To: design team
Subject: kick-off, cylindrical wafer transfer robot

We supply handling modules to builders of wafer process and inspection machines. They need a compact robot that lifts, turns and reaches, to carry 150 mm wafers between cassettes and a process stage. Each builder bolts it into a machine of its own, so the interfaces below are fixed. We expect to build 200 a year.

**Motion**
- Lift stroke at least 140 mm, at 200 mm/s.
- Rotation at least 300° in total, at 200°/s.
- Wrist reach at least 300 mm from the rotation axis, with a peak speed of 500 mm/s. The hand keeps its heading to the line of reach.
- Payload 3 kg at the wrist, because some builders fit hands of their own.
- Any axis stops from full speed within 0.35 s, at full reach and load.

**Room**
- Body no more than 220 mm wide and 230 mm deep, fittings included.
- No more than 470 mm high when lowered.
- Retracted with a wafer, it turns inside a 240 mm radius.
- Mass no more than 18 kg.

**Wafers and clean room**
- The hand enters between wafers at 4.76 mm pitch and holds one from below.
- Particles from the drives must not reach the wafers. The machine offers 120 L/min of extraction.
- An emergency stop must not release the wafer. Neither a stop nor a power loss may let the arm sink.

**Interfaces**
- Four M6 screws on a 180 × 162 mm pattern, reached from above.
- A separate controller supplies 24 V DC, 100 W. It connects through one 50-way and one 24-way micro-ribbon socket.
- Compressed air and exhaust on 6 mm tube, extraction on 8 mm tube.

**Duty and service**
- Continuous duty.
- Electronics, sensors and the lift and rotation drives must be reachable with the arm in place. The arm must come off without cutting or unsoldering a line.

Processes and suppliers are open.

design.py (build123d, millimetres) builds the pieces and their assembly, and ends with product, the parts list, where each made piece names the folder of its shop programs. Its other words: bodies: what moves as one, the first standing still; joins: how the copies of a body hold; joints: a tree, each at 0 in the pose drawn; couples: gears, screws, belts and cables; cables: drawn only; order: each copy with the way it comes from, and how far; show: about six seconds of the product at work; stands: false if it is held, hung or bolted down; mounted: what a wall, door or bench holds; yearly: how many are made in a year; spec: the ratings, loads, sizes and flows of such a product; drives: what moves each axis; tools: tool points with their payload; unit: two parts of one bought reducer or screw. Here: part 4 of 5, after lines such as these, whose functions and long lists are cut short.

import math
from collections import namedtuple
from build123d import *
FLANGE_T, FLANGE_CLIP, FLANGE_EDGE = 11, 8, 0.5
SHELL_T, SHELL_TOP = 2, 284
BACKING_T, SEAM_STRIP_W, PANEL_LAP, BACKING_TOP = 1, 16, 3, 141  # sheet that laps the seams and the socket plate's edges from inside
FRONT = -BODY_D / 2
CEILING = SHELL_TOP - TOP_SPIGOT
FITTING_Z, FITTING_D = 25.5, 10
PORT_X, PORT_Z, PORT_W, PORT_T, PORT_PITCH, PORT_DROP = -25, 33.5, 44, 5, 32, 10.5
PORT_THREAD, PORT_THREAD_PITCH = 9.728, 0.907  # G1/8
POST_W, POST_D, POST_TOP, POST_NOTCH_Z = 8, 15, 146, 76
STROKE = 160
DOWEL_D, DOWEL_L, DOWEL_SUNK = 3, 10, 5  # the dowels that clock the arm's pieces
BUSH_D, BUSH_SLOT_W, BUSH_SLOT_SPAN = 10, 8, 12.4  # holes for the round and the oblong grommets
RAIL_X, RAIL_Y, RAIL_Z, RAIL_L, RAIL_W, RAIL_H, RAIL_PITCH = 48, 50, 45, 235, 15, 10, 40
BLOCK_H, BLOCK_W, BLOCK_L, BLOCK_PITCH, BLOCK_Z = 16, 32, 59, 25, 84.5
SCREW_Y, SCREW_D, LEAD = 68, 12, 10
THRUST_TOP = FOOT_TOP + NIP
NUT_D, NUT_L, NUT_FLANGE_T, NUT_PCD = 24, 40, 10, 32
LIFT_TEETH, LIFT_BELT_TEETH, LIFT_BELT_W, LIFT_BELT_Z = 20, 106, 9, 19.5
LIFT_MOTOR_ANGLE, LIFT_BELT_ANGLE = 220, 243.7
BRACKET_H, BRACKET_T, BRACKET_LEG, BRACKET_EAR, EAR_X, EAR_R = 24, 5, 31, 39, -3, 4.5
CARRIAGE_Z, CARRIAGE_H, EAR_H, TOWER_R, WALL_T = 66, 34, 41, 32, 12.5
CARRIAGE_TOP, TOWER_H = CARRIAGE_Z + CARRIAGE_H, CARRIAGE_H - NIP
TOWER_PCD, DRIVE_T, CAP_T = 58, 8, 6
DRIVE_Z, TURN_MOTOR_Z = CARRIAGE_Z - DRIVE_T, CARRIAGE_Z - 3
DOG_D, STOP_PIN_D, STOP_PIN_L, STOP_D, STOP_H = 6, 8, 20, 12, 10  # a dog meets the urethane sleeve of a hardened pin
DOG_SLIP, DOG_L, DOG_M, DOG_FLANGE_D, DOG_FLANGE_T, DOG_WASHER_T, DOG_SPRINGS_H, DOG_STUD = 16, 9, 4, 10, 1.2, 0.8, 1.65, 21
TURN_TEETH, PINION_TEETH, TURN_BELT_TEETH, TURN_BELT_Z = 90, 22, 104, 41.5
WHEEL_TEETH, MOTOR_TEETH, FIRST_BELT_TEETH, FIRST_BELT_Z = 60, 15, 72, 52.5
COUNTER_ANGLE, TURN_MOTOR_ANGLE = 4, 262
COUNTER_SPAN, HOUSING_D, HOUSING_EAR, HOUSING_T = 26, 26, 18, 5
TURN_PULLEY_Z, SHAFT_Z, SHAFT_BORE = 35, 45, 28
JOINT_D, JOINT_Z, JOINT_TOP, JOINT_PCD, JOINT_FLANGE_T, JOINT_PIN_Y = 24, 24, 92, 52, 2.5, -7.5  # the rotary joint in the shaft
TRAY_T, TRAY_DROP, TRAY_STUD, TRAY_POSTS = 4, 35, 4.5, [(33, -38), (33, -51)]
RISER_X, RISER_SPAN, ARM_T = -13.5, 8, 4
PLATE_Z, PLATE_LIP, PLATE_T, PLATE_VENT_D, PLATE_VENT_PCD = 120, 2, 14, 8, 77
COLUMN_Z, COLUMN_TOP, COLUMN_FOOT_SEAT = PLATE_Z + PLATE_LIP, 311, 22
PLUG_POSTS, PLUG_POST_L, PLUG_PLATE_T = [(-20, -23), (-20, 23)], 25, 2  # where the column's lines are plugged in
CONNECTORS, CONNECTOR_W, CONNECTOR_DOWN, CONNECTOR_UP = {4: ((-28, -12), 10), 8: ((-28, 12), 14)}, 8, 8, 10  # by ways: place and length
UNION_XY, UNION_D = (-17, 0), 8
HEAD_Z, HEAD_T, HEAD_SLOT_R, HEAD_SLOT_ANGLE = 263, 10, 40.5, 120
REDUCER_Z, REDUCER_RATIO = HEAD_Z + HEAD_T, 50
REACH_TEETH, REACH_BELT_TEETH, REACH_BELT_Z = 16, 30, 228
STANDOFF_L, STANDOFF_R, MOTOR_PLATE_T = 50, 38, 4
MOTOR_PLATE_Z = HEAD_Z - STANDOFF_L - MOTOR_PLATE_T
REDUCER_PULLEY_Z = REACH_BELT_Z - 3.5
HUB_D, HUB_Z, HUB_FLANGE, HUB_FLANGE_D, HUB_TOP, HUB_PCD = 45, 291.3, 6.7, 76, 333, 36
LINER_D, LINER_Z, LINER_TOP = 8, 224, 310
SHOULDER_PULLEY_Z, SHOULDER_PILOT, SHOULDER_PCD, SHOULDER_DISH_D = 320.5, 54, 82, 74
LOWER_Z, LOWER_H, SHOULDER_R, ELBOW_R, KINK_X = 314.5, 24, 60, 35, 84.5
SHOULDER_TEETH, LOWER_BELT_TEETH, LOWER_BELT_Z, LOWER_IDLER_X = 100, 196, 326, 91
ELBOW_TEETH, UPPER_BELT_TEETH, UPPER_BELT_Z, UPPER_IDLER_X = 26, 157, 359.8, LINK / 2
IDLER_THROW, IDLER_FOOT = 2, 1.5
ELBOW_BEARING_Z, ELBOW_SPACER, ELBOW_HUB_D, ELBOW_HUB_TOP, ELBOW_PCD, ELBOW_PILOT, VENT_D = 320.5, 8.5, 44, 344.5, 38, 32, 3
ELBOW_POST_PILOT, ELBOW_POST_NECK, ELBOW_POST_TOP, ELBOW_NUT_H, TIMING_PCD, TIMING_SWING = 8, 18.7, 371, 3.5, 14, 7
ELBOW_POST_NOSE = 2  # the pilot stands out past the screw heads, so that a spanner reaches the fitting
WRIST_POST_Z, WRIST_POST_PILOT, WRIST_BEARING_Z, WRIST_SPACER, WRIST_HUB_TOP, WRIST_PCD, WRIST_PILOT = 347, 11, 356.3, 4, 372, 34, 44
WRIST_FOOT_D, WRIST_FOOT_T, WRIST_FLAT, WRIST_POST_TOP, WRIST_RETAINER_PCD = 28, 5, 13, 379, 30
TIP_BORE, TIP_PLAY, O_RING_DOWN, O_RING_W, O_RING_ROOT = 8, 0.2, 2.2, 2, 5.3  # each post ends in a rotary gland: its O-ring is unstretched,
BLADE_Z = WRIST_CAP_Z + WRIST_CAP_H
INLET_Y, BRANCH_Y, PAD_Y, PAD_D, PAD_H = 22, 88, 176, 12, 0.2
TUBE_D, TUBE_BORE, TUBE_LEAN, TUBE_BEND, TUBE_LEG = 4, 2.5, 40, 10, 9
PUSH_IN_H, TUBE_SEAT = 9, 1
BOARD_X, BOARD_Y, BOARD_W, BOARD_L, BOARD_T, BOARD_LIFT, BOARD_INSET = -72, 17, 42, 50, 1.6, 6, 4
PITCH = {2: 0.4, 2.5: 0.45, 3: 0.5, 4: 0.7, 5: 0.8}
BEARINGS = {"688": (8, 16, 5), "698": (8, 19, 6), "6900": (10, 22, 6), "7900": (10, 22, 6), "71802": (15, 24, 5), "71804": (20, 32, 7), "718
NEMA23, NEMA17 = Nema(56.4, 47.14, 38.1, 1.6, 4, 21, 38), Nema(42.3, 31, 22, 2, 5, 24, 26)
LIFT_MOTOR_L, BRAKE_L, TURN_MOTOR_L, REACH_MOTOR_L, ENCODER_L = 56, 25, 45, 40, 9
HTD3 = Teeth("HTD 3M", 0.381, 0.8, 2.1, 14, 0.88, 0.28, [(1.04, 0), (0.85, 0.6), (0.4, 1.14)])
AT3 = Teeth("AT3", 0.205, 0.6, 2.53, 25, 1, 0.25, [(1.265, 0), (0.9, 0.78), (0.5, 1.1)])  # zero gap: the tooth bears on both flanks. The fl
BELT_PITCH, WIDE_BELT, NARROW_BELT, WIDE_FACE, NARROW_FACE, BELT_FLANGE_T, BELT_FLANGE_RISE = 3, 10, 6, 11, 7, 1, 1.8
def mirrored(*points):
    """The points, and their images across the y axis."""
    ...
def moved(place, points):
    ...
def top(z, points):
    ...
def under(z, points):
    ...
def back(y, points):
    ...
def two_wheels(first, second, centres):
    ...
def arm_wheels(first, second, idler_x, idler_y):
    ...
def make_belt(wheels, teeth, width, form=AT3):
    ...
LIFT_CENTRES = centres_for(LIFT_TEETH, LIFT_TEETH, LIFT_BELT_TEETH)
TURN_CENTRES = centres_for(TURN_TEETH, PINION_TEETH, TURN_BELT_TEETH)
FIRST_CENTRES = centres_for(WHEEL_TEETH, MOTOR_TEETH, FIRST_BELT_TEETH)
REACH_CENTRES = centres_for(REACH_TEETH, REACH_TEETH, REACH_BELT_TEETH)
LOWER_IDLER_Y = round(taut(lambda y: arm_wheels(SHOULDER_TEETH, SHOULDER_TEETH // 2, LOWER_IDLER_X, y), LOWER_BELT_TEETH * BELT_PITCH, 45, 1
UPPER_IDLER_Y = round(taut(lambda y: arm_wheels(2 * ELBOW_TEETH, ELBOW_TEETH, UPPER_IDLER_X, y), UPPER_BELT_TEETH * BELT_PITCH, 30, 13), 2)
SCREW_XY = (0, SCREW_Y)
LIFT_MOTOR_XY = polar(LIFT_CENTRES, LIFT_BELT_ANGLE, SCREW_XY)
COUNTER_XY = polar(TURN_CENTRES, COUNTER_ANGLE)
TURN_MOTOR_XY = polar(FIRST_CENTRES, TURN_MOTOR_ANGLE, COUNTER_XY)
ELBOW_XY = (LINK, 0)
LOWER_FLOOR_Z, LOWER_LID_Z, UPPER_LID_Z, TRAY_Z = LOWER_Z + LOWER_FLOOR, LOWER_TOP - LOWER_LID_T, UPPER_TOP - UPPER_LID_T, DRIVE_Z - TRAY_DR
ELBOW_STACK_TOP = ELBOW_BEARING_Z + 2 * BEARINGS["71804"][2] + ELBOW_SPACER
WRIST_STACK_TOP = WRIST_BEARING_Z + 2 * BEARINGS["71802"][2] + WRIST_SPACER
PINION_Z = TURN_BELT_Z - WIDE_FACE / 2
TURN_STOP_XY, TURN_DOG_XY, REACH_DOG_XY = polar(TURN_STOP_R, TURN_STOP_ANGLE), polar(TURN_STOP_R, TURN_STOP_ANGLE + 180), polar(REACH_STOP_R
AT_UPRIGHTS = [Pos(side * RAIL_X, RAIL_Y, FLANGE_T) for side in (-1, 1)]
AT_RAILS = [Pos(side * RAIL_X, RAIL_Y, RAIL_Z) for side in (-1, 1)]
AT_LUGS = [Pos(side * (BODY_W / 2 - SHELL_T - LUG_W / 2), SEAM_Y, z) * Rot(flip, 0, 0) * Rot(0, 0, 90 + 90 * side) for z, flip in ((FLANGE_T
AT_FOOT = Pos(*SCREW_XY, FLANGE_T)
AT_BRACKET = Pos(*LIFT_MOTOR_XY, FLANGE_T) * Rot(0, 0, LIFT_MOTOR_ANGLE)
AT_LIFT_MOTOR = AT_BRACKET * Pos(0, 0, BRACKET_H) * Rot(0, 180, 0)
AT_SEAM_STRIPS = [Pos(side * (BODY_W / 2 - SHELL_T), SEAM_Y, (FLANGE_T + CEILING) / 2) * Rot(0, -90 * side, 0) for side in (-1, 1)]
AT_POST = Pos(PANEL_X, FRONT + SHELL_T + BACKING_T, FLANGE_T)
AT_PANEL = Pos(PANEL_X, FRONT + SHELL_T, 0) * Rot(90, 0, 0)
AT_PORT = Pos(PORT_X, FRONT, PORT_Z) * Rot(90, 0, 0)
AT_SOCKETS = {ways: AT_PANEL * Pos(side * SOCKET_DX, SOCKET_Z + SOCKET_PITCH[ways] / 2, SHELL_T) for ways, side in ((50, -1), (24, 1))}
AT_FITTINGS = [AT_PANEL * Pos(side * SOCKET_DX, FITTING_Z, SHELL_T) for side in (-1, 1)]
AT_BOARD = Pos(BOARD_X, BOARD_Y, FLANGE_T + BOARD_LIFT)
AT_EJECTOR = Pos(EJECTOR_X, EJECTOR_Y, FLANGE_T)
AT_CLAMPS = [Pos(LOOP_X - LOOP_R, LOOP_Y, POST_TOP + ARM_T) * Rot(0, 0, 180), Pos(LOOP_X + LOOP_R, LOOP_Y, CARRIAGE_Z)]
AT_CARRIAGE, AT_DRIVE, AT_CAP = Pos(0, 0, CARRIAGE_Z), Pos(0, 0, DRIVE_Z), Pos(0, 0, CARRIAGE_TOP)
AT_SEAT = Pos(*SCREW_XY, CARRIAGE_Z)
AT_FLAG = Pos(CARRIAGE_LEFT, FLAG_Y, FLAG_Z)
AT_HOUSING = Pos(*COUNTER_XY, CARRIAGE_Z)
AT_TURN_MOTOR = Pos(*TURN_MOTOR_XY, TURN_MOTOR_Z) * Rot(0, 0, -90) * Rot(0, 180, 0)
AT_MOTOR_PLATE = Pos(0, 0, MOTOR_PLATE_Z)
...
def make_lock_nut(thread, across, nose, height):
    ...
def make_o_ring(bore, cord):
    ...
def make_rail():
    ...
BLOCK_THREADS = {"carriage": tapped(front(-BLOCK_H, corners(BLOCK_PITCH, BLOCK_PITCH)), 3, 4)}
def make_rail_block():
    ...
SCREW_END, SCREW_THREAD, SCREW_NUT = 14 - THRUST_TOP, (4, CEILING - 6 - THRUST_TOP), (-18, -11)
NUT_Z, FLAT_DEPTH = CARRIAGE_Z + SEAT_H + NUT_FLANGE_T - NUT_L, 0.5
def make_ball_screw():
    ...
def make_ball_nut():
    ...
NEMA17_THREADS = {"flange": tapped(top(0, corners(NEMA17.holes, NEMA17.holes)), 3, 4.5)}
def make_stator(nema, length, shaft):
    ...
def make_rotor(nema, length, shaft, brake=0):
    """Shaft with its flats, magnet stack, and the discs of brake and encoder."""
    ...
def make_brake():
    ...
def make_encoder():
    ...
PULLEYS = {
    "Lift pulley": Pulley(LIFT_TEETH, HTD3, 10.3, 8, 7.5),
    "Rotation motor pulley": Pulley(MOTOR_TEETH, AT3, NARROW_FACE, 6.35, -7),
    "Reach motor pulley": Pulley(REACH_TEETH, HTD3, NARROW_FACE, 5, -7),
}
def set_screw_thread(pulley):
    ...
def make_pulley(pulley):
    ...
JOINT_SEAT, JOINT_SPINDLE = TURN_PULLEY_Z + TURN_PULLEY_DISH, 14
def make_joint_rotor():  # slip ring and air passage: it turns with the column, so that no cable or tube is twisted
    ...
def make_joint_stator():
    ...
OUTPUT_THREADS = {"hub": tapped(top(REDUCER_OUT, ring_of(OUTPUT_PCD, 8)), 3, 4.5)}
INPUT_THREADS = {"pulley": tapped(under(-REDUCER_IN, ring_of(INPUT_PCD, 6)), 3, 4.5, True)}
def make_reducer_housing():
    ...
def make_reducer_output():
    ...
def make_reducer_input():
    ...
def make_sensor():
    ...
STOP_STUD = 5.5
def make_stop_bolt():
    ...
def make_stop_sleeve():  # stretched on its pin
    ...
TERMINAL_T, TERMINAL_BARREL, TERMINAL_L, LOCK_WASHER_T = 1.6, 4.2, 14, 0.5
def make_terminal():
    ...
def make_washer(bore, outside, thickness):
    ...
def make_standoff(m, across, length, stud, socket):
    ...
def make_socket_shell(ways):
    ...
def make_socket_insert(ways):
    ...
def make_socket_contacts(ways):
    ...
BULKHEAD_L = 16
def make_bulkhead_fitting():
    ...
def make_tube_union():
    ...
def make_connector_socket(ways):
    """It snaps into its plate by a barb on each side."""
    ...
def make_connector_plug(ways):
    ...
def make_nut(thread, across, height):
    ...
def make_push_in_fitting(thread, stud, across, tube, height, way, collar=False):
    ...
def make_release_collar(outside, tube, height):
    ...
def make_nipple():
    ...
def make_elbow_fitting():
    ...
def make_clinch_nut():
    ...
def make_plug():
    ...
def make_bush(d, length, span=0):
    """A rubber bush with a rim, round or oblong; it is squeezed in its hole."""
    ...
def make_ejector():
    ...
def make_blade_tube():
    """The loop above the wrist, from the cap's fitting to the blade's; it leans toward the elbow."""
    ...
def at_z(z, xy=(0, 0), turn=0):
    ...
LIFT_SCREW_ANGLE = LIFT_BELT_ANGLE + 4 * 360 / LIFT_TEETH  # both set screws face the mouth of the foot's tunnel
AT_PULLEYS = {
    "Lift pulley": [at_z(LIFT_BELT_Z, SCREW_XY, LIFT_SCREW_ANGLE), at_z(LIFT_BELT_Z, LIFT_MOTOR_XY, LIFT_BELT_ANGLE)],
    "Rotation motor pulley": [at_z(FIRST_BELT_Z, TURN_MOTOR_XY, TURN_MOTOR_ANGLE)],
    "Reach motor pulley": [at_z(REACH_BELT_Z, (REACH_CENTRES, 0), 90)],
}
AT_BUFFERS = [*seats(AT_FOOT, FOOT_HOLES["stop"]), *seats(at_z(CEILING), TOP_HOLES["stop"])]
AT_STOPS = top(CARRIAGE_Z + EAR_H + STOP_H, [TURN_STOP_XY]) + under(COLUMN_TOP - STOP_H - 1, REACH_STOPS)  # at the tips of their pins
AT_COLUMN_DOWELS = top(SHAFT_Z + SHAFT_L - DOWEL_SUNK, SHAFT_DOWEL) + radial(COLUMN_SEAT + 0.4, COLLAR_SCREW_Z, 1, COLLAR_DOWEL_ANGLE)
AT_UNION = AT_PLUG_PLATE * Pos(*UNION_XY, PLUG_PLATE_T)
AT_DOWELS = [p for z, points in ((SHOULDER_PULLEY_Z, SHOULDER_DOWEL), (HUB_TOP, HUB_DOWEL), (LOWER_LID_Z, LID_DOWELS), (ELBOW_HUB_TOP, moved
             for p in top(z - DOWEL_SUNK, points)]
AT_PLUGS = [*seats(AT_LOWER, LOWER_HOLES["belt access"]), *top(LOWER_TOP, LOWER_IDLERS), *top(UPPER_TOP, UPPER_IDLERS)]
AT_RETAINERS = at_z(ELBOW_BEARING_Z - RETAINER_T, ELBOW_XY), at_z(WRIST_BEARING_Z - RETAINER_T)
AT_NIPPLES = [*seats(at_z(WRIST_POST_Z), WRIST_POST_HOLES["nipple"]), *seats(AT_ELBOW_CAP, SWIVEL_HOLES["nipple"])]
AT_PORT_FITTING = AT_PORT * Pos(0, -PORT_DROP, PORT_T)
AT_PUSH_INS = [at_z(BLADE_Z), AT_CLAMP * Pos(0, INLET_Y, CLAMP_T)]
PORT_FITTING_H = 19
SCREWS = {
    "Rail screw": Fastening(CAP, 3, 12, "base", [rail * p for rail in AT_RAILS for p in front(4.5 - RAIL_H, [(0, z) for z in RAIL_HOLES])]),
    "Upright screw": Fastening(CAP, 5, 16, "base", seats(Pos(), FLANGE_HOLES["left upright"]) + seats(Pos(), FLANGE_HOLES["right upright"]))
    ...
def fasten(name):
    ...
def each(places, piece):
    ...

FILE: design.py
AT_BEARINGS = {
    "7900": [at_z(THRUST_TOP - k * BEARINGS["7900"][2], SCREW_XY) for k in (2, 1)],
    "688": [at_z(CEILING, SCREW_XY)],
    "71808": [at_z(CARRIAGE_Z), at_z(CARRIAGE_TOP - BEARINGS["71808"][2])],
    "698": [at_z(z, COUNTER_XY) for z in (CARRIAGE_Z, CARRIAGE_Z + COUNTER_SPAN - BEARINGS["698"][2])],
    "71804": [at_z(z, ELBOW_XY) for z in (ELBOW_BEARING_Z, ELBOW_STACK_TOP - BEARINGS["71804"][2])],
    "71802": [at_z(WRIST_BEARING_Z), at_z(WRIST_STACK_TOP - BEARINGS["71802"][2])],
    "6900": [pin * Pos(0, 0, IDLER_FOOT + k * BEARINGS["6900"][2]) for pin in AT_IDLERS for k in (0, 1)],
}


def between(bearing):
    """Where the spacers of a pair stand."""
    return AT_BEARINGS[bearing][0] * Pos(0, 0, BEARINGS[bearing][2])


def rings(bearing, outer):
    return each(AT_BEARINGS[bearing], make_ring(bearing, outer))


def shaft_down(xy, z, angle):
    return at_z(z, xy, angle) * Rot(180, 0, 0)


if __name__ == "__main__":
    assembly = Compound(children=[
        # Base and lift
        Pos() * make_base_flange(),  # Base flange-1
        *each(AT_UPRIGHTS, make_upright()),  # Upright
        *each([p for z in (FLANGE_T, CEILING) for p in top(z - 6, LEFT_DOWEL + RIGHT_DOWEL)], make_dowel(TOWER_DOWEL_D, 12)),  # Upright dowel
        *each(AT_RAILS, make_rail()),  # Rail
        *each(top(BLOCK_Z, mirrored((RAIL_X, RAIL_Y))), make_rail_block()),  # Rail block
        AT_FOOT * make_screw_foot(),  # Screw foot-1
        at_z(THRUST_TOP, SCREW_XY) * make_foot_cap(),  # Foot cap-1
        at_z(THRUST_TOP, SCREW_XY, LIFT_SCREW_ANGLE) * make_ball_screw(),  # Ball screw-1
        at_z(NUT_Z, SCREW_XY) * make_ball_nut(),  # Ball nut-1
        *rings("7900", True),  # Thrust bearing outer ring
        *rings("7900", False),  # Thrust bearing inner ring
        *rings("688", True),  # Floating bearing outer ring
        *rings("688", False),  # Floating bearing inner ring
        shaft_down(SCREW_XY, THRUST_TOP - 2 * BEARINGS["7900"][2], 0) * make_lock_nut(10, 18, 13.5, 5.2),  # Screw lock nut-1
        AT_BRACKET * make_motor_bracket(),  # Motor bracket-1
        AT_LIFT_MOTOR * make_stator(NEMA23, LIFT_MOTOR_L, 8),  # Lift motor stator-1
        shaft_down(LIFT_MOTOR_XY, FLANGE_T + BRACKET_H, LIFT_BELT_ANGLE) * make_rotor(NEMA23, LIFT_MOTOR_L, 8, BRAKE_L),  # Lift motor rotor-1
        AT_LIFT_MOTOR * Pos(0, 0, -LIFT_MOTOR_L) * make_brake(),  # Lift brake-1
        AT_LIFT_MOTOR * Pos(0, 0, -LIFT_MOTOR_L - BRAKE_L) * make_encoder(),  # Lift encoder-1
        *each(AT_PULLEYS["Lift pulley"], make_pulley(PULLEYS["Lift pulley"])),  # Lift pulley
        at_z(LIFT_BELT_Z, SCREW_XY, LIFT_BELT_ANGLE) * make_belt(two_wheels(LIFT_TEETH, LIFT_TEETH, LIFT_CENTRES), LIFT_BELT_TEETH, LIFT_BELT_W, HTD3),  # Lift belt-1
        *each([*AT_LIFT_SENSORS, AT_TURN_SENSOR, AT_REACH_SENSOR], make_sensor()),  # Home and limit sensor
        *each(AT_BUFFERS, make_stop_bolt()),  # Stop buffer
        *each([p * Pos(0, 0, -STOP_PIN_L) for p in AT_STOPS], make_dowel(STOP_PIN_D, STOP_PIN_L)),  # Stop pin
        *each([p * Pos(0, 0, -STOP_H - free) for p, free in zip(AT_STOPS, (0, 1, 1))], make_stop_sleeve()),  # Stop sleeve
        at_z(COLUMN_TOP - 1.5 - STOP_PIN_L, REACH_DOG_XY) * make_dowel(DOG_D, STOP_PIN_L),  # Stop dog-1
        AT_TURN_DOG * make_rotation_dog(),  # Rotation dog-1
        AT_TURN_DOG * Pos(0, 0, PLATE_T) * make_washer(4.3, 9, DOG_WASHER_T),  # Dog washer-1
        AT_TURN_DOG * Pos(0, 0, PLATE_T + DOG_WASHER_T) * make_washer(4.2, 8, DOG_SPRINGS_H),  # Dog disc springs-1
        AT_TURN_DOG * Pos(0, 0, PLATE_T + DOG_WASHER_T + DOG_SPRINGS_H) * make_nut(DOG_M, 7, 3.2),  # Dog nut, thread lock-1
        # Shell, connections and harness supports
        at_z(FLANGE_T) * make_front_shell(),  # Front shell-1
        at_z(FLANGE_T) * make_rear_shell(),  # Rear shell-1
        *each(AT_SEAM_STRIPS, make_seam_strip()),  # Seam strip
        *each(AT_LUGS, make_shell_lug()),  # Shell lug
        at_z(CEILING) * make_top_plate(),  # Top plate-1
        AT_POST * make_socket_post(),  # Socket post-1
        AT_PANEL * make_socket_plate(),  # Socket plate-1
        AT_PANEL * Pos(0, 0, -BACKING_T) * make_socket_backing(),  # Socket backing-1
        AT_SOCKETS[50] * make_socket_shell(50),  # Signal socket shell-1
        AT_SOCKETS[50] * make_socket_insert(50),  # Signal socket insert-1
        AT_SOCKETS[50] * Pos(0, 0, 1) * make_socket_contacts(50),  # Signal socket contacts-1
        AT_SOCKETS[24] * make_socket_shell(24),  # Motor socket shell-1
        AT_SOCKETS[24] * make_socket_insert(24),  # Motor socket insert-1
        AT_SOCKETS[24] * Pos(0, 0, 1) * make_socket_contacts(24),  # Motor socket contacts-1
        *each(AT_FITTINGS, make_bulkhead_fitting()),  # Bulkhead fitting
        *each([p * Pos(0, 0, 6) for p in AT_FITTINGS], make_release_collar(9.5, 6, 2)),  # Bulkhead collar
        *each([p * Pos(0, 0, -SHELL_T - BACKING_T - 3) for p in AT_FITTINGS], make_nut(FITTING_D, 12, 3)),  # Bulkhead nut
        AT_PORT * make_port_plate(),  # Port plate-1
        *each(back(FRONT + SHELL_T, [(PORT_X + x, PORT_Z + z) for x, z in PORT_SCREWS]), make_clinch_nut()),  # Clinch nut
        AT_PORT_FITTING * make_push_in_fitting(PORT_THREAD, 4.5, 13, 8, PORT_FITTING_H, 6, True),  # Extraction fitting-1
        AT_PORT_FITTING * Pos(0, 0, PORT_FITTING_H) * make_release_collar(13.5, 8, 4),  # Extraction collar-1
        at_z(POST_TOP) * make_cable_arm(),  # Cable arm-1
        *each(AT_CLAMPS, make_cable_clamp()),  # Cable clamp
        *each(AT_CLAMPS, make_clamp_bar()),  # Clamp bar
        at_z(FLANGE_T) * make_duct_lid(),  # Duct lid-1
        AT_GUARD * make_cable_guard(),  # Cable guard-1
        AT_BOARD * make_junction_board(),  # Junction board-1
        *each(top(FLANGE_T, moved(AT_BOARD, BOARD_SCREWS)), make_standoff(3, 5.5, BOARD_LIFT, 6, 5)),  # Board standoff
        AT_EJECTOR * make_ejector(),  # Vacuum ejector-1
        *each(AT_EARTHS, make_washer(4.3, 8, LOCK_WASHER_T)),  # Earth washer
        *each([p * Pos(0, 0, LOCK_WASHER_T) for p in AT_EARTHS], make_terminal()),  # Earth terminal
        # Carriage and rotation
        AT_CARRIAGE * make_carriage(),  # Carriage-1
        AT_SEAT * make_nut_seat(),  # Nut seat-1
        AT_DRIVE * make_drive_plate(),  # Drive plate-1
        shaft_down(RISER_XY, DRIVE_Z, 90) * make_bush(BUSH_SLOT_W, DRIVE_T, RISER_SPAN),  # Riser bush-1
        at_z(HEAD_Z) * AT_HEAD_SLOTS[0] * Rot(180, 0, 0) * make_bush(BUSH_SLOT_W, DRIVE_T, BUSH_SLOT_SPAN),  # Oblong cable bush-1
        AT_CAP * make_bearing_cap(),  # Bearing cap-1
        AT_FLAG * make_lift_flag(),  # Lift flag-1
        *rings("71808", True),  # Rotation bearing outer ring
        *rings("71808", False),  # Rotation bearing inner ring
        between("71808") * make_rotation_outer_spacer(),  # Rotation outer spacer-1
        between("71808") * make_rotation_inner_spacer(),  # Rotation inner spacer-1
        at_z(SHAFT_Z) * make_rotation_shaft(),  # Rotation shaft-1
        at_z(TURN_PULLEY_Z) * make_rotation_pulley(),  # Rotation pulley-1
        at_z(JOINT_SEAT) * make_joint_rotor(),  # Rotary joint rotor-1
        at_z(JOINT_Z) * make_joint_stator(),  # Rotary joint stator-1
        *each(under(DRIVE_Z, TRAY_POSTS), make_standoff(3, 5.5, TRAY_DROP, TRAY_STUD, 8)),  # Tray standoff
        at_z(TRAY_Z) * make_cable_tray(),  # Cable tray-1
        *each(top(TRAY_Z + TRAY_T, [(0, JOINT_PIN_Y)]) + top(MOTOR_PLATE_Z + MOTOR_PLATE_T, [TUBE_WAY]), make_bush(BUSH_D, TRAY_T)),  # Round cable bush
        AT_HOUSING * make_countershaft_housing(),  # Countershaft housing-1
        at_z(COUNTER_Z, COUNTER_XY, COUNTER_ANGLE) * make_countershaft(),  # Countershaft-1

        between("698") * make_countershaft_spacer(),  # Countershaft spacer-1
        between("698") * make_countershaft_inner_spacer(),  # Countershaft inner spacer-1
        at_z(CARRIAGE_Z + COUNTER_SPAN, COUNTER_XY) * make_washer(5.3, 10, 1),  # Countershaft washer-1
        *rings("698", True),  # Countershaft bearing outer ring
        *rings("698", False),  # Countershaft bearing inner ring
        at_z(PINION_Z, COUNTER_XY, COUNTER_ANGLE) * make_countershaft_pulley(),  # Countershaft pulley-1
        at_z(PINION_Z - PINION_FLANGE_T, COUNTER_XY) * make_pinion_flange(),  # Pinion flange-1
        *each(AT_PULLEYS["Rotation motor pulley"], make_pulley(PULLEYS["Rotation motor pulley"])),  # Rotation motor pulley
        at_z(TURN_BELT_Z, turn=COUNTER_ANGLE) * make_belt(two_wheels(TURN_TEETH, PINION_TEETH, TURN_CENTRES), TURN_BELT_TEETH, WIDE_BELT),  # Rotation belt-1
        at_z(FIRST_BELT_Z, COUNTER_XY, TURN_MOTOR_ANGLE) * make_belt(two_wheels(WHEEL_TEETH, MOTOR_TEETH, FIRST_CENTRES), FIRST_BELT_TEETH, NARROW_BELT),  # Rotation motor belt-1
        AT_TURN_MOTOR * make_stator(NEMA23, TURN_MOTOR_L, 6.35),  # Rotation motor stator-1
        shaft_down(TURN_MOTOR_XY, TURN_MOTOR_Z, TURN_MOTOR_ANGLE) * make_rotor(NEMA23, TURN_MOTOR_L, 6.35),  # Rotation motor rotor-1
        AT_TURN_MOTOR * Pos(0, 0, -TURN_MOTOR_L) * make_encoder(),  # Rotation encoder-1
        # Column and reach drive
        at_z(PLATE_Z) * make_rotating_plate(),  # Rotating plate-1
        *each(AT_COLUMN_DOWELS, make_dowel(DOWEL_D, DOWEL_L)),  # Column dowel
        *each(top(PLATE_Z + PLATE_T, PLUG_POSTS), make_standoff(3, 5.5, PLUG_POST_L, 6, 8)),  # Plug standoff
        AT_PLUG_PLATE * make_plug_plate(),  # Plug plate-1
        AT_CONNECTORS[4] * make_connector_socket(4),  # Reach motor socket-1
        AT_CONNECTORS[4] * make_connector_plug(4),  # Reach motor plug-1
        AT_CONNECTORS[8] * make_connector_socket(8),  # Reach signal socket-1
        AT_CONNECTORS[8] * make_connector_plug(8),  # Reach signal plug-1
        AT_UNION * make_tube_union(),  # Tube union-1
        AT_UNION * Pos(0, 0, -PLUG_PLATE_T - 3) * make_nut(UNION_D, 10, 3),  # Tube union nut-1
        at_z(COLUMN_Z) * make_column_tube(),  # Column tube-1
        at_z(HEAD_Z) * make_column_head(),  # Column head-1
        at_z(REDUCER_Z) * make_reducer_housing(),  # Reducer housing-1
        at_z(REDUCER_Z) * make_reducer_output(),  # Reducer output-1
        at_z(REDUCER_Z) * make_reducer_input(),  # Reducer input shaft-1
        at_z(REDUCER_PULLEY_Z) * make_reducer_pulley(),  # Reducer pulley-1
        *each(under(HEAD_Z, STANDOFFS), make_standoff(5, 10, STANDOFF_L, 8, 10)),  # Motor standoff
        AT_MOTOR_PLATE * make_reach_motor_plate(),  # Reach motor plate-1
        AT_REACH_MOTOR * make_stator(NEMA17, REACH_MOTOR_L, 5),  # Reach motor stator-1
        AT_REACH_MOTOR * make_rotor(NEMA17, REACH_MOTOR_L, 5),  # Reach motor rotor-1
        AT_REACH_MOTOR * Pos(0, 0, -REACH_MOTOR_L) * Rot(0, 0, 180) * make_encoder(),  # Reach encoder-1
        *each(AT_PULLEYS["Reach motor pulley"], make_pulley(PULLEYS["Reach motor pulley"])),  # Reach motor pulley
        at_z(REACH_BELT_Z) * make_belt(two_wheels(REACH_TEETH, REACH_TEETH, REACH_CENTRES), REACH_BELT_TEETH, NARROW_BELT, HTD3),  # Reach belt-1
        at_z(HUB_Z) * make_shoulder_hub(),  # Shoulder hub-1
        at_z(HUB_Z + HUB_FLANGE) * make_reach_vane(),  # Reach vane-1
        at_z(LINER_Z) * make_tube_liner(),  # Tube liner-1
        AT_COLLAR * make_column_collar(),  # Column collar-1
        at_z(SHOULDER_PULLEY_Z) * make_shoulder_pulley(),  # Shoulder pulley-1
        *each(AT_DOWELS, make_dowel(DOWEL_D, DOWEL_L)),  # Arm dowel
        # Lower link and elbow
        AT_LOWER * make_lower_link(),  # Lower link-1
        AT_LOWER_LID * make_lower_lid(),  # Lower lid-1
        at_z(LOWER_FLOOR_Z) * make_tube_bridge(),  # Tube bridge-1
        *each(AT_PLUGS, make_plug()),  # Access plug
        AT_COVER * make_elbow_cover(),  # Elbow cover-1
        at_z(LOWER_Z, ELBOW_XY) * make_elbow_post(),  # Elbow post-1
        shaft_down(ELBOW_XY, LOWER_Z - ELBOW_POST_NOSE, 0) * make_elbow_fitting(),  # Elbow fitting-1
        at_z(ELBOW_HUB_Z, ELBOW_XY) * make_elbow_hub(),  # Elbow hub-1
        *rings("71804", True),  # Elbow bearing outer ring
        *rings("71804", False),  # Elbow bearing inner ring
        between("71804") * make_elbow_outer_spacer(),  # Elbow outer spacer-1
        between("71804") * make_elbow_inner_spacer(),  # Elbow inner spacer-1
        AT_RETAINERS[0] * make_elbow_retainer(),  # Elbow retainer-1
        at_z(ELBOW_STACK_TOP, ELBOW_XY) * make_lock_nut(ELBOW_NUT_M, 27, 23.5, ELBOW_NUT_H),  # Elbow lock nut-1
        at_z(LOWER_LID_Z, ELBOW_XY) * make_elbow_ring(),  # Elbow ring-1
        at_z(ELBOW_PULLEY_Z, ELBOW_XY) * make_elbow_pulley(),  # Elbow pulley-1
        at_z(ELBOW_PULLEY_Z + ELBOW_PULLEY_H, ELBOW_XY) * make_belt_flange(),  # Belt flange-1
        *each(AT_IDLERS, make_idler_pin()),  # Idler pin
        *rings("6900", True),  # Idler bearing outer ring
        *rings("6900", False),  # Idler bearing inner ring
        at_z(LOWER_BELT_Z) * make_belt(arm_wheels(SHOULDER_TEETH, SHOULDER_TEETH // 2, LOWER_IDLER_X, LOWER_IDLER_Y), LOWER_BELT_TEETH, WIDE_BELT),  # Lower arm belt-1
        # Upper link, wrist and blade
        AT_UPPER * make_upper_link(),  # Upper link-1
        AT_UPPER_LID * make_upper_lid(),  # Upper lid-1
        AT_ELBOW_CAP * make_elbow_swivel(),  # Elbow swivel-1
        AT_ELBOW_CAP * make_elbow_cap(),  # Elbow cap-1
        at_z(UPPER_BELT_Z) * make_belt(arm_wheels(2 * ELBOW_TEETH, ELBOW_TEETH, UPPER_IDLER_X, UPPER_IDLER_Y), UPPER_BELT_TEETH, NARROW_BELT),  # Upper arm belt-1
        at_z(WRIST_POST_Z) * make_wrist_post(),  # Wrist post-1
        *each(AT_NIPPLES, make_nipple()),  # Hose nipple
        at_z(WRIST_HUB_Z) * make_wrist_hub(),  # Wrist hub-1
        *rings("71802", True),  # Wrist bearing outer ring
        *rings("71802", False),  # Wrist bearing inner ring
        between("71802") * make_wrist_outer_spacer(),  # Wrist outer spacer-1
        between("71802") * make_wrist_inner_spacer(),  # Wrist inner spacer-1
        AT_RETAINERS[1] * make_wrist_retainer(),  # Wrist retainer-1
        at_z(WRIST_STACK_TOP) * make_lock_nut(WRIST_NUT_M, 20, 17.6, WRIST_NUT_H),  # Wrist lock nut-1
        *each([at_z(WRIST_POST_TOP - O_RING_DOWN), at_z(ELBOW_POST_TOP - O_RING_DOWN, ELBOW_XY)], make_o_ring(5.3, 1.5)),  # Rotary joint O-ring
        *each([AT_WRIST_CAP * Pos(0, 0, WRIST_BUSH_Z), AT_ELBOW_CAP], make_seal_bush()),  # Seal bush
        at_z(UPPER_LID_Z) * make_wrist_ring(),  # Wrist ring-1
        AT_WRIST_CAP * make_wrist_cap(),  # Wrist cap-1
        *each(top(BLADE_Z - BLADE_DOWEL_SUNK, BLADE_DOWELS), make_dowel(DOWEL_D, 8)),  # Blade dowel
        at_z(BLADE_Z) * make_blade(),  # Blade-1
        at_z(BLADE_Z) * make_blade_lid(),  # Blade lid-1
        AT_CLAMP * make_blade_clamp(),  # Blade clamp-1
        AT_CLAMP * Pos(0, INLET_Y, PORT_RING_DEPTH / 2) * make_o_ring(6, 1),  # Blade O-ring-1
        *each(AT_PUSH_INS, make_push_in_fitting(5, 3.5, 8, TUBE_D, PUSH_IN_H, 2)),  # Blade fitting
        at_z(BLADE_Z) * make_blade_tube(),  # Blade tube-1
        # Screws
        *fasten("Rail screw"),  # Rail screw
        *fasten("Upright screw"),  # Upright screw
        *fasten("Foot screw"),  # Foot screw
        *fasten("Foot cap screw"),  # Foot cap screw
        *fasten("Bracket screw"),  # Bracket screw
        *fasten("Lift motor screw"),  # Lift motor screw
        *fasten("Lift sensor screw"),  # Lift sensor screw
        *fasten("Post screw"),  # Post screw
        *fasten("Cable arm screw"),  # Cable arm screw
        *fasten("Fixed clamp screw"),  # Fixed clamp screw
        *fasten("Clamp bar screw"),  # Clamp bar screw
        *fasten("Duct screw"),  # Duct screw
        *fasten("Board screw"),  # Board screw
        *fasten("Ejector screw"),  # Ejector screw
        *fasten("Socket screw"),  # Socket screw
        *fasten("Socket plate screw"),  # Socket plate screw
        *fasten("Shell screw"),  # Shell screw
        *fasten("Lug screw"),  # Lug screw
        *fasten("Side screw"),  # Side screw
        *fasten("Port plate screw"),  # Port plate screw
        *fasten("Top plate screw"),  # Top plate screw
        *fasten("Guard screw"),  # Guard screw
        *fasten("Earth screw"),  # Earth screw
        *fasten("Block screw"),  # Block screw
        *fasten("Nut seat screw"),  # Nut seat screw
        *fasten("Ball nut screw"),  # Ball nut screw
        *fasten("Drive plate screw"),  # Drive plate screw
        *fasten("Bearing cap screw"),  # Bearing cap screw
        *fasten("Housing screw"),  # Housing screw
        *fasten("Rotation motor screw"),  # Rotation motor screw
        *fasten("Rotation sensor screw"),  # Rotation sensor screw
        *fasten("Flag screw"),  # Flag screw
        *fasten("Moving clamp screw"),  # Moving clamp screw
        *fasten("Tray screw"),  # Tray screw
        *fasten("Countershaft screw, thread lock"),  # Countershaft screw, thread lock
        *fasten("Rotation pulley screw, thread lock"),  # Rotation pulley screw, thread lock
        *fasten("Rotary joint screw"),  # Rotary joint screw
        *fasten("Rotating plate screw"),  # Rotating plate screw
        *fasten("Plug plate screw"),  # Plug plate screw
        *fasten("Column screw"),  # Column screw
        *fasten("Reducer screw"),  # Reducer screw
        *fasten("Motor plate screw"),  # Motor plate screw
        *fasten("Reach motor screw"),  # Reach motor screw
        *fasten("Reach sensor screw"),  # Reach sensor screw
        *fasten("Collar screw"),  # Collar screw
        *fasten("Shoulder pulley screw"),  # Shoulder pulley screw
        *fasten("Reducer pulley screw, thread lock"),  # Reducer pulley screw, thread lock
        *fasten("Shoulder hub screw"),  # Shoulder hub screw
        *fasten("Vane screw"),  # Vane screw
        *fasten("Lower link screw"),  # Lower link screw
        *fasten("Lower lid screw"),  # Lower lid screw
        *fasten("Lower idler screw"),  # Lower idler screw
        *fasten("Bridge screw, thread lock"),  # Bridge screw, thread lock
        *fasten("Elbow post screw"),  # Elbow post screw
        *fasten("Elbow cover screw"),  # Elbow cover screw
        *fasten("Elbow pulley screw"),  # Elbow pulley screw
        *fasten("Elbow retainer screw"),  # Elbow retainer screw
        *fasten("Upper link screw"),  # Upper link screw
        *fasten("Upper idler screw"),  # Upper idler screw
        *fasten("Wrist post screw"),  # Wrist post screw
        *fasten("Upper lid screw"),  # Upper lid screw
        *fasten("Swivel screw"),  # Swivel screw
        *fasten("Elbow cap screw"),  # Elbow cap screw
        *fasten("Wrist retainer screw"),  # Wrist retainer screw
        *fasten("Wrist cap screw"),  # Wrist cap screw
        *fasten("Blade screw"),  # Blade screw
        *fasten("Set screw, thread lock"),  # Set screw, thread lock
    ])


# ================================================================ The product
def copy(name, *numbers):
    return [f"{name}-{n}" for n in numbers or (1,)]


def first(*names):
    return [f"{name}-1" for name in names]


def screws(*names):
    return [c for name in names for c in copy(name, *range(1, len(SCREWS[name].places) + 1))]


def screws_on(body):
    return screws(*[name for name, fastening in SCREWS.items() if fastening.body == body])


def pair(name):
    return copy(name, 1, 2)


def bearing(name, n=1):
    return [f"{name} bearing outer ring-{n}", f"{name} bearing inner ring-{n}"]


def thread(d, pitch, start, end, male=False):
    return {"male": male, "d": d, "pitch": pitch, "from": [0, 0, start], "to": [0, 0, end]}


def threads(holes):
    return [{"male": False, "d": h.d, "pitch": h.pitch, "from": list(p.position), "to": list((p * Pos(0, 0, -h.depth)).position)}
            for h in holes.values() if h.kind == "tapped" for p in h.places]


def made(material, finish, holes={}, male=()):
    return {"material": material, "finish": finish, "threads": threads(holes) + list(male)}


def bought(name, material, finish, grams, threads=()):
    return {"bought": name, "material": material, "finish": finish, "grams": grams, "threads": list(threads)}


ALUMINIUM, HARD_ALUMINIUM, SHEET_ALUMINIUM, STAINLESS, SHEET_STAINLESS = "aluminium 6061-T6", "aluminium 7075-T6", "aluminium 5052-H32", "stainless steel 303", "stainless steel 304"
SATIN, BRIGHT, STEEL = "aluminium", "polished aluminium", "stainless steel"
MADE = {
    "Base flange": made(ALUMINIUM, SATIN, FLANGE_HOLES),
    "Upright": made(ALUMINIUM, SATIN, UPRIGHT_HOLES),
    "Screw foot": made(ALUMINIUM, SATIN, FOOT_HOLES),
    "Foot cap": made(SHEET_STAINLESS, STEEL, FOOT_CAP_HOLES),
    "Motor bracket": made(ALUMINIUM, SATIN, BRACKET_HOLES),
    "Front shell": made(SHEET_ALUMINIUM, SATIN),
    "Rear shell": made(SHEET_ALUMINIUM, SATIN),
    "Shell lug": made(ALUMINIUM, SATIN, LUG_HOLES),
    "Top plate": made(ALUMINIUM, SATIN, TOP_HOLES),
    "Socket post": made(ALUMINIUM, SATIN, POST_HOLES),
    "Socket plate": made(SHEET_STAINLESS, STEEL, PANEL_HOLES),
    "Port plate": made(ALUMINIUM, SATIN, PORT_HOLES),
    "Cable arm": made(SHEET_ALUMINIUM, SATIN, ARM_HOLES),
    "Cable clamp": made(ALUMINIUM, SATIN, CABLE_CLAMP_HOLES),
    "Cable guard": made(SHEET_ALUMINIUM, SATIN),
    "Junction board": made("FR4", "green plastic"),
    "Carriage": made(ALUMINIUM, SATIN, CARRIAGE_HOLES),
    "Nut seat": made(ALUMINIUM, SATIN, SEAT_HOLES),
    "Drive plate": made(ALUMINIUM, SATIN, DRIVE_HOLES),
    "Bearing cap": made(ALUMINIUM, SATIN, CAP_HOLES),
    "Lift flag": made(SHEET_STAINLESS, STEEL),
    "Rotation outer spacer": made(STAINLESS, STEEL),
    "Rotation inner spacer": made(STAINLESS, STEEL),
    "Rotation shaft": made(STAINLESS, STEEL, SHAFT_HOLES),
    "Rotation pulley": made(ALUMINIUM, SATIN, TURN_PULLEY_HOLES),
    "Cable tray": made(SHEET_ALUMINIUM, SATIN),
    "Countershaft housing": made(ALUMINIUM, SATIN),
    "Countershaft": made(STAINLESS, STEEL, COUNTER_HOLES),
    "Countershaft spacer": made(STAINLESS, STEEL),
    "Countershaft inner spacer": made(STAINLESS, STEEL),
    "Countershaft pulley": made(HARD_ALUMINIUM, SATIN),
    "Pinion flange": made(SHEET_STAINLESS, STEEL),
    "Rotating plate": made(ALUMINIUM, SATIN, PLATE_HOLES),
    "Column tube": made(ALUMINIUM, SATIN, COLUMN_HOLES),
    "Column head": made(ALUMINIUM, SATIN, HEAD_HOLES),
    "Reducer pulley": made(HARD_ALUMINIUM, SATIN),
    "Reach motor plate": made(SHEET_ALUMINIUM, SATIN),
    "Shoulder hub": made(HARD_ALUMINIUM, SATIN, HUB_HOLES),
    "Reach vane": made(ALUMINIUM, SATIN),
    "Tube liner": made(SHEET_STAINLESS, STEEL),
    "Column collar": made(ALUMINIUM, BRIGHT, COLLAR_HOLES),
    "Shoulder pulley": made(ALUMINIUM, SATIN),
    "Lower link": made(ALUMINIUM, SATIN, LOWER_HOLES),
    "Lower lid": made(ALUMINIUM, SATIN, LOWER_LID_HOLES),
    "Elbow cover": made(ALUMINIUM, SATIN),
    "Elbow post": made(STAINLESS, STEEL, ELBOW_POST_HOLES, [thread(ELBOW_NUT_M, 1, *ELBOW_THREAD, True)]),
    "Elbow hub": made(HARD_ALUMINIUM, SATIN, ELBOW_HUB_HOLES),
    "Elbow retainer": made(SHEET_STAINLESS, STEEL),
    "Elbow ring": made(ALUMINIUM, BRIGHT),
    "Elbow outer spacer": made(STAINLESS, STEEL),
    "Elbow inner spacer": made(STAINLESS, STEEL),
    "Elbow pulley": made(HARD_ALUMINIUM, SATIN),
    "Belt flange": made(SHEET_STAINLESS, STEEL),
    "Idler pin": made(STAINLESS, STEEL, IDLER_HOLES),
    "Upper link": made(ALUMINIUM, SATIN, UPPER_HOLES),
    "Upper lid": made(ALUMINIUM, SATIN, UPPER_LID_HOLES),
    "Elbow swivel": made(ALUMINIUM, SATIN, SWIVEL_HOLES),
    "Elbow cap": made(ALUMINIUM, SATIN),
    "Wrist post": made(STAINLESS, STEEL, WRIST_POST_HOLES, [thread(WRIST_NUT_M, 1, *WRIST_THREAD, True)]),
    "Wrist hub": made(HARD_ALUMINIUM, SATIN, WRIST_HUB_HOLES),
    "Wrist retainer": made(SHEET_STAINLESS, STEEL),
    "Wrist outer spacer": made(STAINLESS, STEEL),
    "Wrist inner spacer": made(STAINLESS, STEEL),
    "Wrist ring": made(ALUMINIUM, BRIGHT),
    "Wrist cap": made(ALUMINIUM, SATIN, WRIST_CAP_HOLES),
    "Blade": made(HARD_ALUMINIUM, "dark grey paint"),
    "Blade lid": made(SHEET_ALUMINIUM, SATIN),
    "Blade clamp": made(ALUMINIUM, SATIN, CLAMP_HOLES),
    "Clamp bar": made(ALUMINIUM, SATIN),
    "Duct lid": made(SHEET_STAINLESS, STEEL),
    "Seam strip": made(SHEET_ALUMINIUM, SATIN),
    "Socket backing": made(SHEET_STAINLESS, STEEL),
    "Rotation dog": made(STAINLESS, STEEL, male=[thread(DOG_M, PITCH[DOG_M], *DOG_THREAD, True)]),
    "Plug plate": made(SHEET_ALUMINIUM, SATIN),
    "Tube bridge": made(SHEET_STAINLESS, STEEL),
    "Seal bush": made("stainless steel 420", "ground steel"),
}

GUIDE = f"profile rail and carriage miniature 15, long, {RAIL_L} long, 6.37 kN"
BALL_SCREW = f"ball screw and nut {SCREW_D} x {LEAD}, thread {SCREW_THREAD[1] - SCREW_THREAD[0]:.0f} long, 3.8 kN"
LIFT_MOTOR = "NEMA 23 stepper motor 56 x 56, 1.2 N m, 2.8 A, with 24 V spring brake 0.8 N m and incremental encoder with index"
TURN_MOTOR = "NEMA 23 stepper motor 56 x 45, 0.7 N m, 2 A, with incremental encoder with index"
REACH_MOTOR = "NEMA 17 stepper motor 42 x 40, 0.42 N m, 1.5 A, with incremental encoder with index"
REDUCER = "strain wave reducer, hollow unit 14, 50 to 1, 5.4 N m, bore 14, with crossed roller output bearing"
SIGNAL_SOCKET, MOTOR_SOCKET = (f"micro-ribbon panel socket, 57 series, {ways} ways, wire latches, 5 A" for ways in (50, 24))
BULKHEAD, EXTRACTION = "push-in bulkhead fitting M10 x 1, 6 mm tube outside, 4 mm inside", "push-in pneumatic fitting G1/8, 8 mm tube, straight"

ROTARY_JOINT = "slip ring with rotary union, 24 across, flanged: 4 rings of 2 A, 9 signal rings, one passage for 4 mm tube, leads with plugs"


def matched_pair(name, size, outer_grams, inner_grams):
    bore, outside, width = BEARINGS[size]
    sold_as = f"angular contact ball bearing {size}, {bore} x {outside} x {width}, matched pair, back to back, light preload, conductive clean-room grease"
    return {f"{name} bearing {ring} ring": bought(sold_as, "bearing steel", "ground steel", grams) for ring, grams in (("outer", outer_grams), ("inner", inner_grams))}


def belt(form, width, teeth):
    material, kind = ("TPU", "polyurethane with steel cords, antistatic") if form is AT3 else ("rubber", "rubber with glass cords")
    length = teeth * BELT_PITCH
    return bought(f"timing belt {form.name}, {BELT_PITCH} mm pitch, {width} wide, endless, {length} long, {teeth} teeth, {kind}", material, "black rubber", round(length * width / 400, 1))


def pulley(name, grams):
    size = PULLEYS[name]
    return bought(f"timing pulley {size.form.name}, {size.teeth} teeth, bore {size.bore}, two set screws", "aluminium 6061", SATIN, grams, threads(set_screw_thread(size)))


BOUGHT = {
    "Upright dowel": {"bought": "ISO2338 4x12"},
    "Stop dog": bought(f"hardened dowel pin {DOG_D} m6 x {STOP_PIN_L}, steel, ISO 8734", "hardened steel, 60 HRC", "ground steel", 4.4),
    "Stop pin": bought(f"hardened dowel pin {STOP_PIN_D} m6 x {STOP_PIN_L}, steel, ISO 8734", "hardened steel, 60 HRC", "ground steel", 7.9),
    "Stop sleeve": bought(f"urethane sleeve {STOP_D} x {STOP_H} for a pin of {STOP_PIN_D}, 90 Shore A", "TPU", "#c8862a plastic", 0.8),
    "Arm dowel": {"bought": f"ISO2338 {DOWEL_D}x{DOWEL_L}"},
    "Column dowel": {"bought": f"ISO2338 {DOWEL_D}x{DOWEL_L}"},
    "Dog washer": {"bought": "ISO7089 M4", "finish": STEEL},
    "Dog disc springs": bought(f"four nested disc springs DIN 2093 A 8, 8 x 4.2 x 0.4, free height 1.8, 840 N at {DOG_SPRINGS_H}", "stainless spring steel 301", STEEL, 0.5),
    "Dog nut, thread lock": {"bought": "ISO4032 M4", "finish": STEEL},
    "Plug standoff": bought(f"hexagon standoff M3 x {PLUG_POST_L}, male and female", "steel", "nickel", 5, [thread(3, PITCH[3], 0, -6, True), thread(3, PITCH[3], PLUG_POST_L, PLUG_POST_L - 8)]),
    **{f"Reach {use} {half}": bought(f"wire-to-wire connector pair, snap-in panel mount, keyed and latched, {ways} ways, 3 A", "PA6 V0", "black plastic", ways / 8)
       for use, ways in (("motor", 4), ("signal", 8)) for half in ("socket", "plug")},
    "Tube union": bought("miniature push-in bulkhead union M8 x 0.75, 4 mm tube", "brass", "nickel", 7, [thread(UNION_D, 0.75, 0, -CONNECTOR_UP, True)]),
    "Tube union nut": bought("hex lock nut M8 x 0.75, 10 across flats, 3 high", "brass", "nickel", 0.9, [thread(UNION_D, 0.75, 0, 3)]),
    "Countershaft washer": {"bought": "ISO7089 M5"},
    "Earth washer": bought("toothed lock washer DIN 6797 A, M4, 8 x 0.5", "stainless spring steel 301", STEEL, 0.1),
    "Earth terminal": bought("bare ring terminal 2.5 mm2, M4", "copper", "tin", 1.2),
    "Blade dowel": {"bought": "ISO2338 3x8"},
    "Clinch nut": {"bought": "CLINCH M3"},
    "Rail": bought(GUIDE, "bearing steel", "ground steel", 238),
    "Rail block": bought(GUIDE, "bearing steel", "ground steel", 92, threads(BLOCK_THREADS)),
    "Ball screw": bought(BALL_SCREW, "bearing steel", "bright steel", 225, [thread(SCREW_D, LEAD, *SCREW_THREAD, True), thread(10, 0.75, *SCREW_NUT, True)]),
    "Ball nut": bought(BALL_SCREW, "bearing steel", "grey steel", 137, [thread(SCREW_D, LEAD, 0, NUT_L)]),
    "Screw lock nut": bought("bearing lock nut M10 x 0.75, 18 x 5.2, self-locking", "steel C45", "blackened steel", 6, [thread(10, 0.75, 0, 5.2)]),
    "Wrist lock nut": bought("slotted ring or lock nut M14x1, 4 slots, 20 x 3, thread lock", STAINLESS, STEEL, 3.5, [thread(WRIST_NUT_M, 1, 0, WRIST_NUT_H)]),
    "Elbow lock nut": bought("slotted ring or lock nut M20x1, 4 slots, 27 x 3.5, thread lock", STAINLESS, STEEL, 6.4, [thread(ELBOW_NUT_M, 1, 0, ELBOW_NUT_H)]),
    **matched_pair("Thrust", "7900", 6, 3),
    **matched_pair("Rotation", "71808", 18, 14),
    **matched_pair("Elbow", "71804", 11, 7),
    **matched_pair("Wrist", "71802", 4.5, 2.8),
    **{f"{name} bearing {ring} ring": {"bought": f"BEARING {size}"} for ring in ("outer", "inner") for name, size in (("Floating", 688), ("Countershaft", 698), ("Idler", 6900))},
    "Rotary joint rotor": bought(ROTARY_JOINT, "aluminium 6061", SATIN, 60),
    "Rotary joint stator": bought(ROTARY_JOINT, "stainless steel 303", STEEL, 60),
    "Lift motor stator": bought(LIFT_MOTOR, "laminated steel", "black paint", 480),
    "Lift motor rotor": bought(LIFT_MOTOR, "steel", "ground steel", 230),
    "Lift brake": bought(LIFT_MOTOR, "mild steel S235", "zinc steel", 180),
    "Lift encoder": bought(LIFT_MOTOR, "PBT-GF30", "black plastic", 20),
    "Rotation motor stator": bought(TURN_MOTOR, "laminated steel", "black paint", 370),
    "Rotation motor rotor": bought(TURN_MOTOR, "steel", "ground steel", 170),
    "Rotation encoder": bought(TURN_MOTOR, "PBT-GF30", "black plastic", 20),
    "Reach motor stator": bought(REACH_MOTOR, "laminated steel", "black paint", 210, threads(NEMA17_THREADS)),
    "Reach motor rotor": bought(REACH_MOTOR, "steel", "ground steel", 70),
    "Reach encoder": bought(REACH_MOTOR, "PBT-GF30", "black plastic", 20),
    "Reducer housing": bought(REDUCER, "alloy steel", "grey steel", 483),
    "Reducer output": bought(REDUCER, "bearing steel", "bright steel", 142, threads(OUTPUT_THREADS)),
    "Reducer input shaft": bought(REDUCER, "alloy steel", "bright steel", 74, threads(INPUT_THREADS)),
    "Lift pulley": pulley("Lift pulley", 10),
    "Rotation motor pulley": pulley("Rotation motor pulley", 5),
    "Reach motor pulley": pulley("Reach motor pulley", 6),
    "Lift belt": belt(HTD3, LIFT_BELT_W, LIFT_BELT_TEETH),
    "Rotation belt": belt(AT3, WIDE_BELT, TURN_BELT_TEETH),
    "Rotation motor belt": belt(AT3, NARROW_BELT, FIRST_BELT_TEETH),
    "Reach belt": belt(HTD3, NARROW_BELT, REACH_BELT_TEETH),
    "Lower arm belt": belt(AT3, WIDE_BELT, LOWER_BELT_TEETH),
    "Upper arm belt": belt(AT3, NARROW_BELT, UPPER_BELT_TEETH),
    "Home and limit sensor": bought("slotted photoelectric switch with plug, L type, 6 mm slot, NPN, 24 V 15 mA", "PBT-GF30", "black plastic", 3),
    "Stop buffer": bought("stop bolt M4, steel core in a urethane jacket 10 x 12", "steel", "#c8862a plastic", 4, [thread(4, PITCH[4], 0, -STOP_STUD, True)]),
    "Board standoff": bought("hexagon standoff M3 x 6, male and female", "brass", "nickel", 1.2, [thread(3, PITCH[3], 0, -6, True), thread(3, PITCH[3], BOARD_LIFT, BOARD_LIFT - 5)]),
    "Tray standoff": bought("hexagon standoff M3 x 35, male and female, short stud", "steel", "nickel", 7, [thread(3, PITCH[3], 0, -TRAY_STUD, True), thread(3, PITCH[3], TRAY_DROP, TRAY_DROP - 8)]),
    "Motor standoff": bought("hexagon standoff M5 x 50, 10 across flats, male and female", "aluminium 6061", SATIN, 11.5, [thread(5, PITCH[5], 0, -8, True), thread(5, PITCH[5], STANDOFF_L, STANDOFF_L - 10)]),
    "Signal socket shell": bought(SIGNAL_SOCKET, "steel", "nickel", 12),
    "Signal socket insert": bought(SIGNAL_SOCKET, "PBT-GF30 V0", "#12386b plastic", 14),
    "Signal socket contacts": bought(SIGNAL_SOCKET, "phosphor bronze", "gold", 1.9),
    "Motor socket shell": bought(MOTOR_SOCKET, "steel", "nickel", 8),
    "Motor socket insert": bought(MOTOR_SOCKET, "PBT-GF30 V0", "#12386b plastic", 8),
    "Motor socket contacts": bought(MOTOR_SOCKET, "phosphor bronze", "gold", 0.9),
    "Bulkhead fitting": bought(BULKHEAD, "brass", "nickel", 11, [thread(FITTING_D, 1, 0, -BULKHEAD_L, True)]),
    "Bulkhead collar": bought(BULKHEAD, "acetal (POM)", "#dcdcd4 plastic", 0.2),
    "Bulkhead nut": bought("hex lock nut M10 x 1, 12 across flats, 3 high", "brass", "nickel", 1.2, [thread(FITTING_D, 1, 0, 3)]),
    "Extraction fitting": bought(EXTRACTION, "brass", "nickel", 11, [thread(PORT_THREAD, PORT_THREAD_PITCH, 0, -4.5, True)]),
    "Extraction collar": bought(EXTRACTION, "acetal (POM)", "black plastic", 0.5),
    "Blade fitting": bought("miniature push-in pneumatic fitting M5, 4 mm tube, straight, with sealing ring", "brass", "nickel", 3, [thread(5, PITCH[5], 0, -3.5, True)]),
    "Hose nipple": bought("barbed nipple M3 for 4 mm tube, with sealing ring", "brass", "nickel", 0.5, [thread(3, PITCH[3], 0, -3, True)]),
    "Elbow fitting": bought("barbed elbow M5 for 4 mm tube, adjustable, with sealing ring", "brass", "nickel", 2.5, [thread(5, PITCH[5], 0, -3.5, True)]),
    "Blade tube": {**bought("polyurethane tube 4 x 2.5", "TPU", "#dcdcc8 plastic", 1), "tube": TUBE_D},
    "Vacuum ejector": bought("vacuum ejector with 24 V 1 W solenoid valve, vacuum switch and piped exhaust", "PBT-GF30", "#d8d8d0 plastic", 45),
    "Rotary joint O-ring": {"bought": "ORING 5.3x1.5", "material": "rubber FKM"},
    "Blade O-ring": {"bought": "ORING 6x1", "material": "rubber FKM"},
    "Oblong cable bush": bought("oblong rubber grommet for a slot 20 x 8, 8 long", "rubber EPDM", "black rubber", 0.5),
    "Riser bush": bought("oblong rubber grommet for a slot 16 x 8, 8 long", "rubber EPDM", "black rubber", 0.4),
    "Round cable bush": bought("rubber grommet for a 10 mm hole, 4 long", "rubber EPDM", "black rubber", 0.2),
    "Access plug": bought("rubber plug for a 10 mm hole, flat head", "silicone rubber", "#8f9294 rubber", 0.5),
    **{name: {"bought": f"{s.standard} M{s.m}x{s.length}", "finish": STEEL} for name, s in SCREWS.items()},
}

SET_SCREW = "Set screw, thread lock"
BODIES = {
    "base": first("Base flange"),
    "ball screw": first("Ball screw", "Screw lock nut", "Lift pulley", "Floating bearing inner ring") + pair("Thrust bearing inner ring") + pair(SET_SCREW),
    "lift rotor": first("Lift motor rotor") + copy("Lift pulley", 2) + copy(SET_SCREW, 3, 4),
    "carriage": first("Carriage", "Nut seat", "Ball nut", "Drive plate", "Bearing cap", "Lift flag", "Rotation outer spacer", "Countershaft housing", "Countershaft spacer", "Riser bush", "Rotation belt",
                      "Rotation motor belt", "Rotation motor stator", "Rotation encoder", "Stop pin", "Stop sleeve", "Cable tray", "Round cable bush", "Rotary joint stator")
    + pair("Rail block") + pair("Rotation bearing outer ring") + pair("Countershaft bearing outer ring") + pair("Tray standoff") + copy("Home and limit sensor", 4) + screws_on("carriage")
    + copy("Cable clamp", 2) + copy("Clamp bar", 2) + copy("Clamp bar screw", 3, 4),
    "countershaft": first("Countershaft", "Countershaft pulley", "Pinion flange", "Countershaft inner spacer", "Countershaft washer") + pair("Countershaft bearing inner ring") + screws_on("countershaft"),
    "rotation rotor": first("Rotation motor rotor", "Rotation motor pulley") + copy(SET_SCREW, 5, 6),
    "column": first("Rotation shaft", "Rotation pulley", "Rotation inner spacer", "Rotary joint rotor", "Rotating plate", "Column tube", "Column head", "Reducer housing", "Reach motor plate",
                    "Reach motor stator", "Reach encoder", "Reach belt", "Column collar", "Shoulder pulley", "Arm dowel", "Oblong cable bush", "Rotation dog", "Dog washer", "Dog disc springs", "Dog nut, thread lock",
                    "Plug plate", "Reach motor socket", "Reach motor plug", "Reach signal socket", "Reach signal plug", "Tube union", "Tube union nut") + pair("Plug standoff") + pair("Column dowel")
    + [f"{name}-2" for name in ("Round cable bush", "Earth washer", "Earth terminal", "Earth screw")] + pair("Rotation bearing inner ring")
    + copy("Motor standoff", 1, 2, 3) + copy("Home and limit sensor", 5) + copy("Stop pin", 2, 3) + copy("Stop sleeve", 2, 3) + screws_on("column"),
    "reducer input": first("Reducer input shaft", "Reducer pulley") + screws_on("reducer input"),
    "reach rotor": first("Reach motor rotor", "Reach motor pulley") + copy(SET_SCREW, 7, 8),
    "lower link": first("Lower link", "Lower lid", "Reducer output", "Shoulder hub", "Reach vane", "Tube liner", "Elbow cover", "Elbow post", "Elbow fitting", "Elbow inner spacer", "Elbow lock nut",
                        "Elbow pulley", "Belt flange", "Lower arm belt", "Stop dog", "Tube bridge") + copy("Rotary joint O-ring", 2) + copy("Arm dowel", 2, 3, 4) + copy("Access plug", 1, 2, 3)
    + pair("Elbow bearing inner ring") + pair("Idler pin") + copy("Idler bearing inner ring", 1, 2, 3, 4) + screws_on("lower link"),
    "upper link": first("Upper link", "Upper lid", "Elbow cap", "Elbow hub", "Elbow outer spacer", "Elbow retainer", "Elbow ring", "Elbow swivel", "Upper arm belt", "Wrist post", "Wrist inner spacer",
                        "Wrist lock nut", "Rotary joint O-ring") + pair("Hose nipple") + copy("Seal bush", 2) + copy("Arm dowel", 5) + copy("Access plug", 4, 5)
    + pair("Elbow bearing outer ring") + pair("Wrist bearing inner ring") + copy("Idler pin", 3, 4) + copy("Idler bearing inner ring", 5, 6, 7, 8) + screws_on("upper link"),
    "hand": first("Wrist hub", "Wrist outer spacer", "Wrist retainer", "Wrist ring", "Wrist cap", "Blade", "Blade lid", "Blade clamp", "Blade O-ring", "Blade tube", "Seal bush")
    + pair("Wrist bearing outer ring") + copy("Arm dowel", 6) + pair("Blade dowel") + pair("Blade fitting") + screws_on("hand"),
    **{f"idler {n}": copy("Idler bearing outer ring", 2 * n - 1, 2 * n) for n in range(1, 5)},
}


def hinge(name, on, moves, xy, z, limits=None):
    return {"name": name, "type": "hinge", "on": on, "moves": moves, "at": [*xy, z], "axis": [0, 0, 1], **({"range": list(limits)} if limits else {})}


def belted(follows, drive, driven, driver, by):
    return {"follows": follows, "drive": drive, "between": [driven, driver], "belt": f"{by}-1"}


ABOVE, BELOW, AHEAD, BEHIND, LEFTWARD, RIGHTWARD = [0, 0, 1], [0, 0, -1], [0, -1, 0], [0, 1, 0], [-1, 0, 0], [1, 0, 0]


def put(copies, way=None, travel=60):
    return {"put": copies, **({"from": way, "travel": travel} if way else {})}


def drive_in(name, *numbers):
    """Steps that put in screws, each along its own axis."""
    ways = {}
    for n, place in enumerate(SCREWS[name].places, 1):
        if n in numbers or not numbers:
            ways.setdefault(tuple(round(v, 5) for v in Plane(place).z_dir), []).append(f"{name}-{n}")
    return [put(copies, list(way), SCREWS[name].length + 30) for way, copies in ways.items()]


def with_raised(copies, steps):
    """The steps, with a sliding part run up out of their way."""
    return [{**step, "aside": {name: [0, 0, STROKE] for name in copies}} for step in steps]


def group(name, *steps):
    return {"group": name, "steps": list(steps)}


def lay(name):
    return {"put": first(name), "in_place": "wound"}  # the endless belt is slipped over its pulleys while one of them is loose


def bearing_pair(name, way):
    return [put(bearing(name), way, 110), put(first(f"{name} inner spacer"), way, 110), put(first(f"{name} outer spacer"), way, 110), put(bearing(name, 2), way, 110)]


def hub(name, dowel):
    """A hub with its bearings pressed in and clamped."""
    return group(f"{name.lower()} hub", put(first(f"{name} hub")), put(bearing(name, 2), BELOW), put(first(f"{name} outer spacer"), BELOW), put(first(f"{name} inner spacer"), BELOW),
                 put(bearing(name), BELOW), put(first(f"{name} retainer"), BELOW), *drive_in(f"{name} retainer screw"), put(copy("Arm dowel", dowel), ABOVE))


def earth(n):
    return [put(copy("Earth washer", n), ABOVE), put(copy("Earth terminal", n), ABOVE), *drive_in("Earth screw", n)]


def idler(n):
    return group(f"idler {n}", put(copy("Idler pin", n)), put(bearing("Idler", 2 * n - 1), ABOVE), put(bearing("Idler", 2 * n), ABOVE))


ORDER = [
    group("countershaft", put(first("Countershaft")), put(bearing("Countershaft"), BELOW, 80), put(first("Countershaft inner spacer"), ABOVE), put(first("Countershaft spacer"), ABOVE),
          put(bearing("Countershaft", 2), ABOVE), put(first("Countershaft washer"), ABOVE), *drive_in("Countershaft screw, thread lock", 1), put(first("Countershaft housing"), ABOVE)),
    group("rotation motor", put(first("Rotation motor stator", "Rotation motor rotor", "Rotation encoder")), put(first("Rotation motor pulley"), BELOW), *drive_in(SET_SCREW, 5, 6)),
